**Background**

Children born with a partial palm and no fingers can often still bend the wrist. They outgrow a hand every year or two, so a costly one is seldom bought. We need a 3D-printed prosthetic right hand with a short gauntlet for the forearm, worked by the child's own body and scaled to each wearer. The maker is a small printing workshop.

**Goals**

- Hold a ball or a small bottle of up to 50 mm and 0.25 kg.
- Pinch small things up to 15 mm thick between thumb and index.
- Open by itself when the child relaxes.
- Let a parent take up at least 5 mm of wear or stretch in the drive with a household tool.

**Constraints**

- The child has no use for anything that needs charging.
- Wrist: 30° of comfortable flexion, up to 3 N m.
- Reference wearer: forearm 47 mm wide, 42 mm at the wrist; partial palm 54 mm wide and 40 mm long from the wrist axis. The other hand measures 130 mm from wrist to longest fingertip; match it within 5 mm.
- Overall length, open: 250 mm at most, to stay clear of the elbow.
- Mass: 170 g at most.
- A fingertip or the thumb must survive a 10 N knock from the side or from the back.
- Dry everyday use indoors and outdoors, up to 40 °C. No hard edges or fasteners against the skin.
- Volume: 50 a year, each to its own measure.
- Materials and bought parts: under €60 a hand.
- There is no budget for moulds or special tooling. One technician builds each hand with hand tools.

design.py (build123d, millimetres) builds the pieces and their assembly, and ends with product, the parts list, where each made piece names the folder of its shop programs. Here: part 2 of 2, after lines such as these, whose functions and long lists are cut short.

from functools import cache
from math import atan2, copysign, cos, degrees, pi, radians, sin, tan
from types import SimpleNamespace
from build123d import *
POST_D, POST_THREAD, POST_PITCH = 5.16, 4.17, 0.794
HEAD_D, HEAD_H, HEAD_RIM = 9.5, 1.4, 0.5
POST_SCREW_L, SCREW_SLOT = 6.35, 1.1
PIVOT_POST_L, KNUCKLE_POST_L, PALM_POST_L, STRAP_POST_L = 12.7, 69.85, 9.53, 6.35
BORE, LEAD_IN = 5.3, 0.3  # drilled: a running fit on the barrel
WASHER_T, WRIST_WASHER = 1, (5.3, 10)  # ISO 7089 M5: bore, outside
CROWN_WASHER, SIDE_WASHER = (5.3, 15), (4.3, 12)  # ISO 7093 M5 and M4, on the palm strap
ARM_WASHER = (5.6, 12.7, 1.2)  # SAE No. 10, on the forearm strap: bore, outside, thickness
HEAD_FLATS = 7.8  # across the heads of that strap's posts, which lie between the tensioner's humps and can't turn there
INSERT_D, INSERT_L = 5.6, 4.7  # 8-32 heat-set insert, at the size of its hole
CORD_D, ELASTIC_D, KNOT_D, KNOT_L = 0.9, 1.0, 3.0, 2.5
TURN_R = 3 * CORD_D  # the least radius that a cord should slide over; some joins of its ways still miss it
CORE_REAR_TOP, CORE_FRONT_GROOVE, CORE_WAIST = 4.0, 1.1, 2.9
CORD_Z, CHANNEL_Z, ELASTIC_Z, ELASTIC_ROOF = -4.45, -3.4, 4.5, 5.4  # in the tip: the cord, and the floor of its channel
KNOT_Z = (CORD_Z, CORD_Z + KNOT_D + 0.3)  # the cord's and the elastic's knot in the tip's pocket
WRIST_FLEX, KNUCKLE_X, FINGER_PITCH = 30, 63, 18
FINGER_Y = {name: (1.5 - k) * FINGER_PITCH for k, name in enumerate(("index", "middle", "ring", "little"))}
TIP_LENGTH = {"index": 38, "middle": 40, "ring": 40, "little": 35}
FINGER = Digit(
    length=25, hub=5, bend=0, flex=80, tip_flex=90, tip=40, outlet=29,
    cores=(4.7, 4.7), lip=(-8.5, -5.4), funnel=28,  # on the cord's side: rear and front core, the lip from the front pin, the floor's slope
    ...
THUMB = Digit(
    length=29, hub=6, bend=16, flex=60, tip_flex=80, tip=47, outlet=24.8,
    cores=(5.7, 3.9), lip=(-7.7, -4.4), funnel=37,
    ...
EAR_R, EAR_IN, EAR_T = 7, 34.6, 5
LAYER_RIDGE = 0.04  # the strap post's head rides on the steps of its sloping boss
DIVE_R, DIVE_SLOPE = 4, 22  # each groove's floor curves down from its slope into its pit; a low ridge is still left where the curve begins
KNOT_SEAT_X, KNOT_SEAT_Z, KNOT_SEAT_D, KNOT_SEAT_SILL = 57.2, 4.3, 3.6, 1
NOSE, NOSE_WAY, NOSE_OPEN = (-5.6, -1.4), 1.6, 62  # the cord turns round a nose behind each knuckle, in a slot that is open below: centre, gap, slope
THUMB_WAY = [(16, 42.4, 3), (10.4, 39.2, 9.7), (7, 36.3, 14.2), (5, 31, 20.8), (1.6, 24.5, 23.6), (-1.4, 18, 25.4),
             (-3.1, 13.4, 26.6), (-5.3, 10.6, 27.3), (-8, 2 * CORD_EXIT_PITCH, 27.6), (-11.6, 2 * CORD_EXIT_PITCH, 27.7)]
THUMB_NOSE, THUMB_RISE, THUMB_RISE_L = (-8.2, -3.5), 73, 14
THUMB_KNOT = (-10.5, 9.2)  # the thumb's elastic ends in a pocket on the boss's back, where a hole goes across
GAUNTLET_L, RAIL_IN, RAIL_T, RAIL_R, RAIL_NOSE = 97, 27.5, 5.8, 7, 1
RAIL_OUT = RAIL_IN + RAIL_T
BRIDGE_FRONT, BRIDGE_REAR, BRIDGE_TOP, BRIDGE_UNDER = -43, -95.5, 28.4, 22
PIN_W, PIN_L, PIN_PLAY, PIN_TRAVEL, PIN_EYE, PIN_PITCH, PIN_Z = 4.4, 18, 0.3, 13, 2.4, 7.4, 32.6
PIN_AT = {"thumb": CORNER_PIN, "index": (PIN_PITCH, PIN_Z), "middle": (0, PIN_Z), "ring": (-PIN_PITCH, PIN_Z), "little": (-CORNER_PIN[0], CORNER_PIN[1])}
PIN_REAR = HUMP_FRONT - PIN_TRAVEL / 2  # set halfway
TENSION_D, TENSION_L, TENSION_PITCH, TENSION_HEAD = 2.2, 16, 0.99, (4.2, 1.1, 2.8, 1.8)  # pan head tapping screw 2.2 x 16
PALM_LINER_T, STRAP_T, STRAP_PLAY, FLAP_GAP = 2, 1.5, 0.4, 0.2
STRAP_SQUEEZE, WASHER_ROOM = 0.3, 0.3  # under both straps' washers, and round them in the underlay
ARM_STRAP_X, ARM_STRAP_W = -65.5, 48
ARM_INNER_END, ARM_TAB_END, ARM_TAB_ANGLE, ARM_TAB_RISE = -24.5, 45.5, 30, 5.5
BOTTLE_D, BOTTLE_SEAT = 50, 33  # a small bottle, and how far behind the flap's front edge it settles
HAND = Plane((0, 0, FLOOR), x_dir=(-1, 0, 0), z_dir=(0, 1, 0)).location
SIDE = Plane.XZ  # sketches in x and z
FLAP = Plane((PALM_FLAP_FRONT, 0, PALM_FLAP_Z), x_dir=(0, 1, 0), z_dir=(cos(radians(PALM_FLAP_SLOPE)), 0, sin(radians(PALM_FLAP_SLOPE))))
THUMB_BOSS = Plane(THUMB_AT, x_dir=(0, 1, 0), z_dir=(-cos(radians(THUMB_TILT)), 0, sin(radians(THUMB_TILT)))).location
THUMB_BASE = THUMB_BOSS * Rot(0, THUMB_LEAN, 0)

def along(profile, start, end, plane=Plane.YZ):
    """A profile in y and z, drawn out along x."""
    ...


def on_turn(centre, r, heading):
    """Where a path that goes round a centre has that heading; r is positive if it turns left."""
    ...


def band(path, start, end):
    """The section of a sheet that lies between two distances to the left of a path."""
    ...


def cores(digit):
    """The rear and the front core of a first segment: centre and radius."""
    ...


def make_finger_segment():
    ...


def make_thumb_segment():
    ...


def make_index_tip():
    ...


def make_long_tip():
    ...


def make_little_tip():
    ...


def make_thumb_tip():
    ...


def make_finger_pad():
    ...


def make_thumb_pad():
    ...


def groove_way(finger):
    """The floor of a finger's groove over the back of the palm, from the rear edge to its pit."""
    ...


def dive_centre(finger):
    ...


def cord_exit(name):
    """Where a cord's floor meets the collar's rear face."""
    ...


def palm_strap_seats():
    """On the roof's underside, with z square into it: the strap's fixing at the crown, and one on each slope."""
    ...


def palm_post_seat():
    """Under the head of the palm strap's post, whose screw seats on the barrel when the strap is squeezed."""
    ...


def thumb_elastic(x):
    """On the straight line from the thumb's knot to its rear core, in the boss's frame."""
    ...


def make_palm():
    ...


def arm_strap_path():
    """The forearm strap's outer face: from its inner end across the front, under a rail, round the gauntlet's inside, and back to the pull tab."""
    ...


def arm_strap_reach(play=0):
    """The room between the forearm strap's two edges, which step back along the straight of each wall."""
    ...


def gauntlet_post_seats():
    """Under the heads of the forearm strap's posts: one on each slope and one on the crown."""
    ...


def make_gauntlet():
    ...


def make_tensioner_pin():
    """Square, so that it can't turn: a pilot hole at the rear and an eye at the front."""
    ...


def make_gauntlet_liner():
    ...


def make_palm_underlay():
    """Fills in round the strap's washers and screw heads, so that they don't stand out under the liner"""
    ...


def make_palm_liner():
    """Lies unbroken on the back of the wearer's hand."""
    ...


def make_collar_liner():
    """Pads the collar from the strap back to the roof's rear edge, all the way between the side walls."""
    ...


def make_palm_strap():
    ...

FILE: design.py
def arm_tab_cut():
    """What is clipped off the pull tab to round it."""
    before, end = arm_strap_path()[-2:]
    heading, half = (Vector(0, *end) - Vector(0, *before[:2])).normalized(), ARM_STRAP_W / 2 + 1
    with BuildPart() as cut:
        with BuildSketch(Plane((ARM_STRAP_X, *end), x_dir=(1, 0, 0), z_dir=Vector(1, 0, 0).cross(heading))):
            with BuildLine():
                arc = ThreePointArc((-half, -ARM_TAB_RISE), (0, -0.2), (half, -ARM_TAB_RISE))
                Polyline(arc @ 1, (half, 2), (-half, 2), arc @ 0)
            make_face()
        extrude(amount=STRAP_T + 0.1, both=True)
    return cut.part


def make_forearm_strap():
    with BuildPart() as strap:
        add(along(band(arm_strap_path(), 0, STRAP_T), -100, 0))
        add(arm_strap_reach(), mode=Mode.INTERSECT)
        add(arm_tab_cut(), mode=Mode.SUBTRACT)
        with Locations(gauntlet_post_seats()):
            Cylinder(BORE / 2, 16, mode=Mode.SUBTRACT)
    return strap.part


# ---------------------------------------------------------------- bought parts
def truss_head(shank_d, length):
    with BuildPart() as part:
        with BuildSketch(SIDE):
            with BuildLine():
                Polyline((0, HEAD_H), (0, -length), (shank_d / 2 - 0.2, -length), (shank_d / 2, 0.2 - length), (shank_d / 2, 0), (HEAD_D / 2, 0), (HEAD_D / 2, HEAD_RIM))
                TangentArc((0, HEAD_H), (HEAD_D / 2, HEAD_RIM), tangent=(1, 0))
            make_face()
        revolve(axis=Axis.Z)
    return part.part


def thread_depth(length):
    """Pivot posts are blind; the short strap posts are tapped right through."""
    return 9 if length >= PIVOT_POST_L else length + HEAD_H


def make_post(length):
    with BuildPart() as post:
        add(truss_head(POST_D, length))
        with Locations((0, 0, -length)):
            Cylinder(POST_THREAD / 2, thread_depth(length), align=(Align.CENTER, Align.CENTER, Align.MIN), mode=Mode.SUBTRACT)
    return post.part


def make_strap_post():
    with BuildPart() as post:
        add(make_post(STRAP_POST_L))
        Box(2 * HEAD_D, HEAD_FLATS, 4 * STRAP_POST_L, mode=Mode.INTERSECT)
    return post.part


def make_post_screw():
    with BuildPart() as screw:
        add(truss_head(POST_THREAD, POST_SCREW_L))
        with Locations((0, 0, HEAD_H)):
            Box(HEAD_D + 1, SCREW_SLOT, 2 * (HEAD_H - HEAD_RIM) + 0.2, mode=Mode.SUBTRACT)
    return screw.part


def ring(bore, outside, height):
    with BuildPart() as part:
        with BuildSketch():
            Circle(outside / 2)
            Circle(bore / 2, mode=Mode.SUBTRACT)
        extrude(amount=height)
    return part.part


def make_washer(size):
    return ring(*size, WASHER_T)


def make_arm_washer():
    return ring(*ARM_WASHER)


def make_insert():
    return ring(POST_THREAD, INSERT_D, INSERT_L)


def make_tensioner_screw():
    head_d, rim, top_d, top = TENSION_HEAD
    with BuildPart() as screw:
        with BuildSketch(SIDE):
            Polygon((0, -TENSION_L), (0.2, -TENSION_L), (TENSION_D / 2, 1.8 - TENSION_L), (TENSION_D / 2, 0), (head_d / 2, 0), (head_d / 2, rim), (top_d / 2, top), (0, top))
        revolve(axis=Axis.Z)
        with Locations((0, 0, top)):
            Box(2.2, 0.5, 2, mode=Mode.SUBTRACT)
            Box(0.5, 2.2, 2, mode=Mode.SUBTRACT)
    return screw.part


def make_knot():
    """A stopper knot: three turns of cord side by side along x."""
    with BuildPart() as knot:
        Cylinder(0.7, 2.3, rotation=(0, 90, 0))
        with Locations((-0.8, 0, 0), (0.8, 0, 0)):
            Torus(KNOT_D / 2 - 0.7, CORD_D / 2, rotation=(0, 90, 0))
        Torus(KNOT_D / 2 - 0.55, CORD_D / 2 + 0.1, rotation=(0, 90, 0))
    return knot.part


def make_hitch():
    """The cord's loop through a tensioner pin's eye, and the knot that closes it; origin in the eye."""
    rise = PIN_W / 2 + CORD_D / 2 + 0.3
    with BuildPart() as hitch:
        with BuildLine(SIDE) as loop:
            FilletPolyline((PIN_EYE + 3, 0.5), (PIN_EYE + 0.3, rise), (-0.3, rise), (-0.3, -rise), (PIN_EYE + 0.3, -rise), (PIN_EYE + 3, -0.5), radius=0.7)
        with BuildSketch(Plane(loop.line @ 0, z_dir=loop.line % 0)):
            Circle(CORD_D / 2)
        sweep(path=loop.line)
        with Locations((PIN_EYE + 3.2, 0, 0)):
            add(make_knot())
    return hitch.part


# ---------------------------------------------------------------- places
DIGITS = [*FINGER_Y, "thumb"]
SIZES = {name: THUMB if name == "thumb" else FINGER for name in DIGITS}
SEGMENT_AT = {**{name: HAND * Pos(KNUCKLE_X, y, 0) for name, y in FINGER_Y.items()}, "thumb": HAND * THUMB_BASE}
TIP_AT = {name: at * Pos(SIZES[name].length, 0, 0) * Rot(0, SIZES[name].bend, 0) for name, at in SEGMENT_AT.items()}
TIP_SHIFT = {name: TIP_LENGTH.get(name, THUMB.tip) - SIZES[name].tip for name in DIGITS}
PAD_AT = {name: at * Pos(TIP_SHIFT[name], 0, 0) for name, at in TIP_AT.items()}
WRIST_AT = [HAND * Pos(0, side * (RAIL_IN + EAR_IN + EAR_T) / 2, 0) for side in (1, -1)]
STRAP_POST_AT = [HAND * seat for seat in gauntlet_post_seats()]
ARM_WASHER_AT = [at * Pos(0, 0, -STRAP_POST_L) for at in STRAP_POST_AT]
PALM_POST_AT = HAND * palm_post_seat() * Pos(0, 0, LAYER_RIDGE)
FIXING_AT = [HAND * seat for seat in palm_strap_seats()]
STRAP_WASHER_AT = [at * Pos(0, 0, STRAP_SQUEEZE - STRAP_T - WASHER_T) for at in FIXING_AT]
PIN_PLACE = {name: HAND * Pos(PIN_REAR, *PIN_AT[name]) * Rot(90, 0, 0) for name in DIGITS}


def head(at, side, span):
    """Place of a head at the +y or -y end of a pin that is span long."""
    return at * Pos(0, side * span / 2, 0) * Rot(-90 * side, 0, 0)


PIVOTS = [*[(TIP_AT[name], 1) for name in DIGITS], (SEGMENT_AT["thumb"], -1), (WRIST_AT[0], -1), (WRIST_AT[1], 1)]  # and the side of the smooth head
KNUCKLE_AT = HAND * Pos(KNUCKLE_X, 0, 0)

KNOT_AT = {name: [TIP_AT[name] * Pos(SIZES[name].pocket + TIP_SHIFT[name], 0, z) for z in KNOT_Z] for name in DIGITS}
TIE_AT = {**{name: HAND * Pos(KNOT_SEAT_X - KNOT_L / 2, y, KNOT_SEAT_Z) for name, y in FINGER_Y.items()},
          "thumb": HAND * THUMB_BOSS * Pos(THUMB_KNOT[0], 0, THUMB_KNOT[1])}
HITCH_AT = {name: at * Pos(PIN_L - PIN_EYE, 0, 0) for name, at in PIN_PLACE.items()}


def spot(at, *point):
    return (at * Pos(*point)).position


def way(at, *direction):
    return [round(v, 4) for v in spot(at, *direction) - at.position]


def cable(d, finish, *runs):
    """A cord through runs of points, each run on one body; it heads from the point before to the point after."""
    points = [(body, spot(at, *p)) for body, at, run in runs for p in run]
    ahead = [(b[1] - a[1]).normalized() for a, b in zip(points, points[1:])]
    ways = [(a + b).normalized() for a, b in zip(ahead[:1] + ahead, ahead + ahead[-1:])]
    return {"d": d, "finish": finish, "through": [[body, [round(v, 2) for v in p], [round(v, 3) for v in w]] for (body, p), w in zip(points, ways)]}


def flexor(name):
    """From its knot in the tip, along the palm side of both pins and over the back of the palm, to its tensioner pin."""
    def over(centre, r, headings, y=0):
        return [(x, y, z) for x, z in (on_turn(centre, copysign(abs(r) + CORD_D / 2 + 0.05, r), heading) for heading in headings)]

    digit, shift = SIZES[name], TIP_SHIFT[name]
    front, front_r = cores(digit)[1]  # it lifts off the rear core as the digit bends
    lip = (digit.length + digit.lip[0], digit.lip[1])
    segment = [*over(front, front_r, [-20]), *over(lip, -TURN_R, (-20, 0, 18))]
    if name == "thumb":
        palm = [*[tuple(spot(THUMB_BOSS, *p)) for p in over(THUMB_NOSE, TURN_R, (-20, -60))], *THUMB_WAY[1:-1]]
    else:
        y = FINGER_Y[name]
        roof = [(x, v, floor + CORD_D) for x, v, floor in groove_way(name)[1:-2]]
        palm = [*over((KNUCKLE_X + NOSE[0], NOSE[1]), TURN_R, (-25, -80), y), *over(dive_centre(name), -DIVE_R - 0.1, (-80, -50, -DIVE_SLOPE), y), *roof[::-1]]
    x, y, floor = cord_exit(name)
    palm.append((x + 1.5, y, floor + CORD_D / 2 + 0.2))
    return cable(CORD_D, "#e8e4e0 nylon",
                 (f"{name} tip", TIP_AT[name], [(digit.pocket + shift, 0, CORD_Z), (digit.notch + shift, 0, CORD_Z)]),
                 (f"{name} segment", SEGMENT_AT[name], segment),
                 ("palm", HAND, palm), (f"{name} pin", HITCH_AT[name], [(PIN_EYE + 3.2, 0, 0)]))


def elastic(name):
    """From its knot in the tip, behind both pins, to its knot on the palm."""
    digit, shift = SIZES[name], TIP_SHIFT[name]
    if name == "thumb":
        palm = ("palm", HAND * THUMB_BOSS, [thumb_elastic(THUMB_KNOT[0] / 2), thumb_elastic(THUMB_KNOT[0])])
    else:
        palm = ("palm", TIE_AT[name], [(KNOT_L, 0, 0), (0, 0, 0)])
    return cable(ELASTIC_D, "#f0e0e4 plastic",
                 (f"{name} tip", TIP_AT[name], [(digit.pocket + shift, 0, KNOT_Z[1]), (digit.slot + shift - 1, 0, ELASTIC_Z - 0.6), (digit.hub + 2, 0, ELASTIC_Z)]),
                 (f"{name} segment", SEGMENT_AT[name], [(digit.length, 0, digit.hub - CORE_FRONT_GROOVE + 0.6), (digit.length - digit.hub, 0, ELASTIC_Z), (0, 0, CORE_REAR_TOP + 0.6)]), palm)


if __name__ == "__main__":
    segment, long_tip, finger_pad = make_finger_segment(), make_long_tip(), make_finger_pad()
    pivot_post, strap_post, post_screw = make_post(PIVOT_POST_L), make_strap_post(), make_post_screw()
    pin, tensioner_screw, knot, hitch = make_tensioner_pin(), make_tensioner_screw(), make_knot(), make_hitch()
    washer, side_washer, arm_washer, insert = make_washer(WRIST_WASHER), make_washer(SIDE_WASHER), make_arm_washer(), make_insert()
    assembly = Compound(children=[
        HAND * make_gauntlet(),  # Gauntlet-1
        HAND * make_gauntlet_liner(),  # Gauntlet liner-1
        HAND * make_forearm_strap(),  # Forearm strap-1
        HAND * make_palm(),  # Palm-1
        HAND * make_collar_liner(),  # Collar liner-1
        HAND * make_palm_underlay(),  # Palm underlay-1
        HAND * make_palm_liner(),  # Palm liner-1
        HAND * make_palm_strap(),  # Palm strap-1
        *[SEGMENT_AT[name] * segment for name in FINGER_Y],  # Finger segment
        TIP_AT["index"] * make_index_tip(),  # Index tip-1
        *[TIP_AT[name] * long_tip for name in ("middle", "ring")],  # Long tip
        TIP_AT["little"] * make_little_tip(),  # Little tip-1
        *[PAD_AT[name] * finger_pad for name in FINGER_Y],  # Finger pad
        SEGMENT_AT["thumb"] * make_thumb_segment(),  # Thumb segment-1
        TIP_AT["thumb"] * make_thumb_tip(),  # Thumb tip-1
        PAD_AT["thumb"] * make_thumb_pad(),  # Thumb pad-1
        *[head(at, side, PIVOT_POST_L) * pivot_post for at, side in PIVOTS],  # Pivot post
        *[head(at, -side, PIVOT_POST_L) * post_screw for at, side in PIVOTS],  # Post screw
        head(KNUCKLE_AT, 1, KNUCKLE_POST_L) * make_post(KNUCKLE_POST_L),  # Knuckle post-1
        head(KNUCKLE_AT, -1, KNUCKLE_POST_L) * post_screw,  # Post screw-9
        PALM_POST_AT * make_post(PALM_POST_L),  # Palm strap post-1
        STRAP_WASHER_AT[0] * Rot(180, 0, 0) * post_screw,  # Post screw-10
        *[at * strap_post for at in STRAP_POST_AT],  # Strap post
        *[at * arm_washer for at in ARM_WASHER_AT],  # Arm washer
        *[at * Rot(180, 0, 0) * post_screw for at in ARM_WASHER_AT],  # Post screw
        *[at * Rot(180, 0, 0) * post_screw for at in STRAP_WASHER_AT[1:]],  # Post screw
        *[at * insert for at in FIXING_AT[1:]],  # Strap insert
        STRAP_WASHER_AT[0] * make_washer(CROWN_WASHER),  # Crown washer-1
        *[at * side_washer for at in STRAP_WASHER_AT[1:]],  # Side washer
        *[head(HAND, side, RAIL_OUT + EAR_IN - WASHER_T) * washer for side in (1, -1)],  # Wrist washer
        *[at * pin for at in PIN_PLACE.values()],  # Tensioner pin
        *[at * Pos(BRIDGE_REAR - PIN_REAR, 0, 0) * Rot(0, -90, 0) * tensioner_screw for at in PIN_PLACE.values()],  # Tensioner screw
        *[at * hitch for at in HITCH_AT.values()],  # Cord hitch
        *[KNOT_AT[name][0] * knot for name in DIGITS],  # Cord knot
        *[KNOT_AT[name][1] * knot for name in DIGITS],  # Elastic knot
        *[at * knot for at in TIE_AT.values()],  # Elastic knot
    ])

    PINK = "#fa5590 plastic"
    SEGMENTS = dict(zip(DIGITS, ["Finger segment-1", "Finger segment-2", "Finger segment-3", "Finger segment-4", "Thumb segment-1"]))
    TIPS = dict(zip(DIGITS, ["Index tip-1", "Long tip-1", "Long tip-2", "Little tip-1", "Thumb tip-1"]))
    PADS = dict(zip(DIGITS, ["Finger pad-1", "Finger pad-2", "Finger pad-3", "Finger pad-4", "Thumb pad-1"]))
    NUMBER = {name: k + 1 for k, name in enumerate(DIGITS)}
    BASE_JOINT = {name: "thumb base" if name == "thumb" else f"{name} knuckle" for name in DIGITS}
    TIP_JOINT = {name: "thumb outer joint" if name == "thumb" else f"{name} middle joint" for name in DIGITS}
    # Degrees of each joint for one of the wrist: the cords cross it 28 mm out, so 30 degrees draw 14 to 14.8 mm. No cord has slack.
    # One cord serves both joints: the first bends until it meets the work or its stop, and then the tip curls. A knuckle's 80 degrees
    # take 9.3 mm and the thumb's 53 take 9.8, so at 21 degrees of wrist the thumb's rubber meets the rubber of the index, which is bent by 9.
    # They meet at 45 degrees to both their planes, so each stops the other: things up to 20 mm thick need a friction of 0.2 to stay there.
    # The last 9 degrees stretch these two nylon cords by 4.4 mm, to 40 N, which pinches with 6 N, and curl the other tips by 49 to 55.
    # The thumb's outer joint bends only when its base is held up.
    CLOSING = {"index": (2.65, 0.3), "middle": (2.65, 1.82), "ring": (2.65, 1.82), "little": (2.65, 1.63), "thumb": (1.735, 0.1)}

    def made(name, material, finish, **more):
        return {name: {"folder": name.lower().replace(" ", "_"), "material": material, "finish": finish, **more}}

    def post(size, length, more=""):
        thread = {"male": False, "d": POST_THREAD, "pitch": POST_PITCH, "from": [0, 0, -length], "to": [0, 0, thread_depth(length) - length]}
        return {"bought": f"aluminium binding post barrel 8-32 x {size} in{more}", "material": "aluminium 6061-T6", "finish": "aluminium", "threads": [thread]}

    def put(copy, at, *direction, travel=20):
        return {"put": [copy], "from": way(at, *direction), "travel": travel}

    def pinned(number, at, side, screw=None, copy="Pivot post", travel=16):
        return [put(f"{copy}-{number}", at, 0, side, 0, travel=travel), put(f"Post screw-{screw or number}", at, 0, -side, 0, travel=8)]

    def digit_steps(name):
        return [{"put": [TIPS[name]]}, {"put": [PADS[name]], "in_place": "poured"},
                put(SEGMENTS[name], TIP_AT[name], -1, 0, 0), *pinned(NUMBER[name], TIP_AT[name], 1)]

    def strap_steps():
        """The laps are open while the strap is fixed and lined."""
        inward, rearward = Vector(way(FIXING_AT[0], 0, 0, -1)), Vector(way(FIXING_AT[0], -1, 0, 0))
        fixings = zip(("Crown washer-1", "Side washer-1", "Side washer-2"), (10, 14, 15), FIXING_AT)
        return [*[put(f"Strap insert-{k}", FIXING_AT[k], 0, 0, -1, travel=8) for k in (1, 2)],
                put("Palm strap-1", HAND, 0, 0, -1, travel=35), put("Palm strap post-1", PALM_POST_AT, 0, 0, 1, travel=12),
                *[put(copy, at, 0, 0, -1, travel=8) for washer, screw, at in fixings for copy in (washer, f"Post screw-{screw}")],
                put("Collar liner-1", FIXING_AT[0], 0, 0, -1, travel=10),
                *[{"put": [copy], "path": [list(inward * 4), list(rearward * 60)]} for copy in ("Palm underlay-1", "Palm liner-1")]]

    def hinge(name, on, moves, at, flex, **more):
        return {"name": name, "type": "hinge", "on": on, "moves": moves, "at": [round(v, 3) for v in at.position], "axis": way(at, 0, 1, 0), "range": [0, flex], **more}

    def tensioner(name):
        """The cord's pull keeps the screw's head on the housing, so turning the screw draws the pin in."""
        at, travel = [round(v, 3) for v in PIN_PLACE[name].position], PIN_TRAVEL / 2
        turns = int(360 * travel / TENSION_PITCH)
        return [{"name": f"{name} tensioner pin", "type": "slide", "on": "gauntlet", "moves": f"{name} pin", "at": at, "axis": way(HAND, -1, 0, 0),
                 "range": [0, travel], "holds_by": "load"},
                {"name": f"{name} tensioner screw", "type": "screw", "pitch": TENSION_PITCH, "on": f"{name} pin", "moves": f"{name} screw", "at": at,
                 "axis": way(HAND, 1, 0, 0), "range": [-turns, turns], "comes_out": True, "after": {f"{name} tensioner pin": travel}}]

    product = {
        "name": "Body-powered prosthetic hand with short gauntlet",
        "yearly": 50,  # each is scaled to one child
        "pieces": {
            **made("Palm", "PLA", PINK), **made("Finger segment", "PLA", PINK), **made("Thumb segment", "PLA", PINK),
            **made("Index tip", "PLA", PINK), **made("Long tip", "PLA", PINK), **made("Little tip", "PLA", PINK), **made("Thumb tip", "PLA", PINK),
            **made("Gauntlet", "PLA", "#6a55b8 plastic"), **made("Tensioner pin", "PLA", "#6a55b8 plastic"),
            # No mould: the rubber comes as a liquid in a can, and is brushed on each printed tip, whatever its size
            **{pad: {"bought": "air-drying liquid rubber coating, black, brushed on", "material": "rubber", "finish": "black rubber"} for pad in ("Finger pad", "Thumb pad")},
            **made("Gauntlet liner", "foam", "white foam"), **made("Collar liner", "foam", "black foam"),
            **made("Palm underlay", "foam", "black foam"), **made("Palm liner", "foam", "black foam"),
            **made("Palm strap", "fabric", "black fabric"), **made("Forearm strap", "fabric", "black fabric"),  # hook-and-loop
            "Pivot post": post("1/2", PIVOT_POST_L), "Knuckle post": post("2-3/4", KNUCKLE_POST_L),
            "Palm strap post": post("3/8", PALM_POST_L), "Strap post": post("1/4", STRAP_POST_L, ", two flats on its head"),
            "Post screw": {"bought": "aluminium binding post screw 8-32 x 1/4 in, slotted truss head", "material": "aluminium 6061-T6", "finish": "aluminium",
                           "threads": [{"male": True, "d": POST_THREAD, "pitch": POST_PITCH, "from": [0, 0, 0], "to": [0, 0, -POST_SCREW_L]}]},
            "Wrist washer": {"bought": "ISO7089 M5"},
            "Crown washer": {"bought": "large or penny washer ISO7093 M5, 15 x 1, zinc steel", "material": "mild steel", "finish": "zinc steel"},
            "Side washer": {"bought": "large or penny washer ISO7093 M4, 12 x 1, zinc steel", "material": "mild steel", "finish": "zinc steel"},
            "Arm washer": {"bought": "flat washer SAE No. 10, 1/2 x 0.049 in, zinc steel", "material": "mild steel", "finish": "zinc steel"},
            "Strap insert": {"bought": "knurled brass heat-set insert 8-32 x 0.185 in", "material": "brass C360", "finish": "brass",
                             "threads": [{"male": False, "d": POST_THREAD, "pitch": POST_PITCH, "from": [0, 0, 0], "to": [0, 0, INSERT_L]}]},
            "Tensioner screw": {"bought": "TAPPING 2.2x16", "finish": "blackened steel"},
            "Cord hitch": {"bought": "braided nylon cord 0.9 mm, 355 N, tied in a hitch", "material": "PA6", "finish": "#e8e4e0 nylon"},
            "Cord knot": {"bought": "braided nylon cord 0.9 mm, 355 N, tied in a stopper knot", "material": "PA6", "finish": "#e8e4e0 nylon"},
            "Elastic knot": {"bought": "clear polyurethane elastic cord 1 mm, tied in a stopper knot", "material": "TPE", "finish": "#f0e0e4 plastic"},
        },
        "bodies": {
            "gauntlet": ["Gauntlet-1"],
            **{f"{name} pin": [f"Tensioner pin-{k}", f"Cord hitch-{k}"] for name, k in NUMBER.items()},
            **{f"{name} screw": [f"Tensioner screw-{k}"] for name, k in NUMBER.items()},
            "palm": ["Palm-1", "Collar liner-1", "Palm underlay-1", "Palm liner-1", "Palm strap-1", "Palm strap post-1", "Crown washer-1", "Post screw-10",
                     "Strap insert-1", "Strap insert-2", "Side washer-1", "Side washer-2", "Post screw-14", "Post screw-15", "Knuckle post-1", "Post screw-9",
                     "Pivot post-6", "Post screw-6", *[f"Elastic knot-{5 + k}" for k in NUMBER.values()]],
            **{f"{name} segment": [SEGMENTS[name]] for name in DIGITS},
            **{f"{name} tip": [TIPS[name], PADS[name], f"Pivot post-{k}", f"Post screw-{k}", f"Cord knot-{k}", f"Elastic knot-{k}"] for name, k in NUMBER.items()},
        },
        "joins": [*[[PADS[name], TIPS[name], "glue"] for name in DIGITS],  # the coat sticks by itself as it dries
                  # The wearer's 3 N m pull on the palm strap with 80 N. It is cemented to the roof and clamped there under three washers
                  ["Palm strap-1", "Palm-1", "glue"], *[[f"Strap insert-{k}", "Palm-1", "press"] for k in (1, 2)],
                  # They lift the gauntlet's tail with 35 to 71 N. The forearm strap is cemented over 4000 mm2 and clamped under three washers too
                  ["Forearm strap-1", "Gauntlet-1", "glue"], *[[f"Post screw-{10 + k}", f"Strap post-{k}", "glue"] for k in (1, 2, 3)],
                  ["Collar liner-1", "Palm-1", "glue"], ["Palm underlay-1", "Palm strap-1", "glue"], ["Palm liner-1", "Palm underlay-1", "glue"],
                  ["Gauntlet liner-1", "Gauntlet-1", "glue"],  # its toes stay free, and lift off the wrist posts
                  *[[f"Cord hitch-{k}", f"Tensioner pin-{k}", "tie"] for k in NUMBER.values()],
                  *[[f"Post screw-{k + 1}", f"Pivot post-{k + 1}", "glue"] for k in range(len(PIVOTS))], ["Post screw-9", "Knuckle post-1", "glue"],
                  ["Post screw-10", "Palm strap post-1", "glue"], *[[f"Post screw-{13 + k}", f"Strap insert-{k}", "glue"] for k in (1, 2)]],

        "joints": [
            # The wearer's hand moves and holds the wrist. It has no stop: bent back, the cords go slack, and bent further they
            # squeeze. The working stroke as its range
            hinge("wrist", "gauntlet", "palm", HAND, WRIST_FLEX, holds_by="hand"),
            *[hinge(BASE_JOINT[name], "palm", f"{name} segment", SEGMENT_AT[name], SIZES[name].flex) for name in DIGITS],
            *[hinge(TIP_JOINT[name], f"{name} segment", f"{name} tip", TIP_AT[name], SIZES[name].tip_flex) for name in DIGITS],
            *[joint for name in DIGITS for joint in tensioner(name)],
        ],
        "stops": [
            *[{"joint": BASE_JOINT[name], "at": end, "between": [SEGMENTS[name], "Palm-1"]} for name in DIGITS for end in (0, SIZES[name].flex)],
            *[{"joint": TIP_JOINT[name], "at": end, "between": [TIPS[name], SEGMENTS[name]]} for name in DIGITS for end in (0, SIZES[name].tip_flex)],
            *[{"joint": f"{name} tensioner pin", "at": end, "between": [f"{piece}-{k}", "Gauntlet-1"]}
              for name, k in NUMBER.items() for end, piece in ((0, "Tensioner screw"), (PIN_TRAVEL / 2, "Tensioner pin"))],
        ],
        "couples": [{"follows": joint, "drive": "wrist", "ratio": ratio, "cable": True}
                    for name in DIGITS for joint, ratio in zip((BASE_JOINT[name], TIP_JOINT[name]), CLOSING[name])],
        # No motor, board or supply: the wearer's wrist pulls five cords, and five elastics open the digits again.
        # An elastic's free length is three quarters of its fitted one (33% of strain open, 57% shut): about 2.5 and 3.3 N, or 11 N mm
        # against a digit's 3 N mm of weight. It bends only round the two cores. They are the return springs, listed as cables
        "cables": [*[flexor(name) for name in DIGITS], *[elastic(name) for name in DIGITS]],
        "tools": [{"on": "Palm-1", "at": list(spot(HAND * FLAP.location, 0, -BOTTLE_D / 2, -BOTTLE_SEAT)), "payload_kg": 0.25}],
        "order": [
            *[{"group": name, "steps": digit_steps(name)} for name in DIGITS],
            {"group": "hand", "steps": [
                {"put": ["Palm-1"]},
                *[put(f"@{name}", SEGMENT_AT[name], 1, 0, 0) for name in FINGER_Y],
                *pinned(1, KNUCKLE_AT, 1, 9, "Knuckle post", 75),
                put("@thumb", SEGMENT_AT["thumb"], 1, 0, 0), *pinned(6, *PIVOTS[5]),
                *strap_steps()]},
            {"put": ["Gauntlet-1"]},
            {"put": ["Forearm strap-1"], "in_place": "threaded"},
            *[step for k, at in enumerate(STRAP_POST_AT) for step in (
                put(f"Strap post-{k + 1}", at, 0, 0, 1, travel=14), *[put(copy, at, 0, 0, -1, travel=8) for copy in (f"Arm washer-{k + 1}", f"Post screw-{k + 11}")])],
            *[step for name, k in NUMBER.items() for step in (put(f"Tensioner pin-{k}", HAND, 1, 0, 0, travel=8), put(f"Tensioner screw-{k}", HAND, -1, 0, 0, travel=18))],
            put("@hand", HAND, 0, 0, 1, travel=45),
            *[step for k in (1, 2) for step in (put(f"Wrist washer-{k}", HAND, 0, 0, -1), *pinned(6 + k, *PIVOTS[5 + k]))],
            put("Gauntlet liner-1", HAND, -1, 0, 0, travel=110),
            {"put": [f"Cord knot-{k}" for k in NUMBER.values()], "in_place": "tied"},
            {"put": [f"Elastic knot-{k}" for k in range(1, 11)], "in_place": "tied"},
            {"put": [f"Cord hitch-{k}" for k in NUMBER.values()], "in_place": "tied"},
        ],
        "show": [{"move": {"wrist": WRIST_FLEX}, "seconds": 1.8}, {"move": {"wrist": 0}, "seconds": 1.4},
                 {"move": {"wrist": WRIST_FLEX}, "seconds": 1.4}, {"move": {"wrist": 0}, "seconds": 1.4}],
        "stands": False, "mounted": ["Gauntlet-1"],  # it is strapped to the wearer's forearm, not bolted down
        "spec": {"grams": 145,
                 "size": [225, None, 150],  # open
                 # The four fingers reach a 50 mm bottle within 0.4 mm of cord, and the nylon's stretch (9 N a mm) evens that out. So a child's
                 # 3 N m give 21 N in each cord: 12 N at the knuckle and 9.8 at the middle joint, after 220 degrees of turns. Less the elastic, that joint
                 # gives first, at 37 N mm, or 1.1 N a fingertip. Four of them press the bottle on the strap; it takes a friction of 0.3 to stay at
                 # 42 mm, 0.4 at 50 and 0.5 at 60. At 0.5 on strap and rubber alike, what is left carries 3.5 N at 42 mm and 2.7 N at 50, against 2.45
                 "work": [{"drive": "wrist", "by": "hand", "out": "middle knuckle", "travel": 78, "newtons": 70},
                          {"drive": "wrist", "by": "hand", "out": "middle middle joint", "travel": 54, "newtons": 37},
                          {"drive": "wrist", "by": "hand", "out": "thumb base", "travel": 52, "newtons": 120}],
                 "loads": [{"joint": "wrist", "newton_metres": 3}, {"on": "Palm-1", "newtons": 25},
                           *[{"on": TIPS[name], "newtons": 10, "at": list(spot(TIP_AT[name], 35, 0, -4)), "way": way(TIP_AT[name], *knock)}
                             for name in ("middle", "thumb") for knock in ((0, 0, 1), (0, 1, 0))]]},
    }
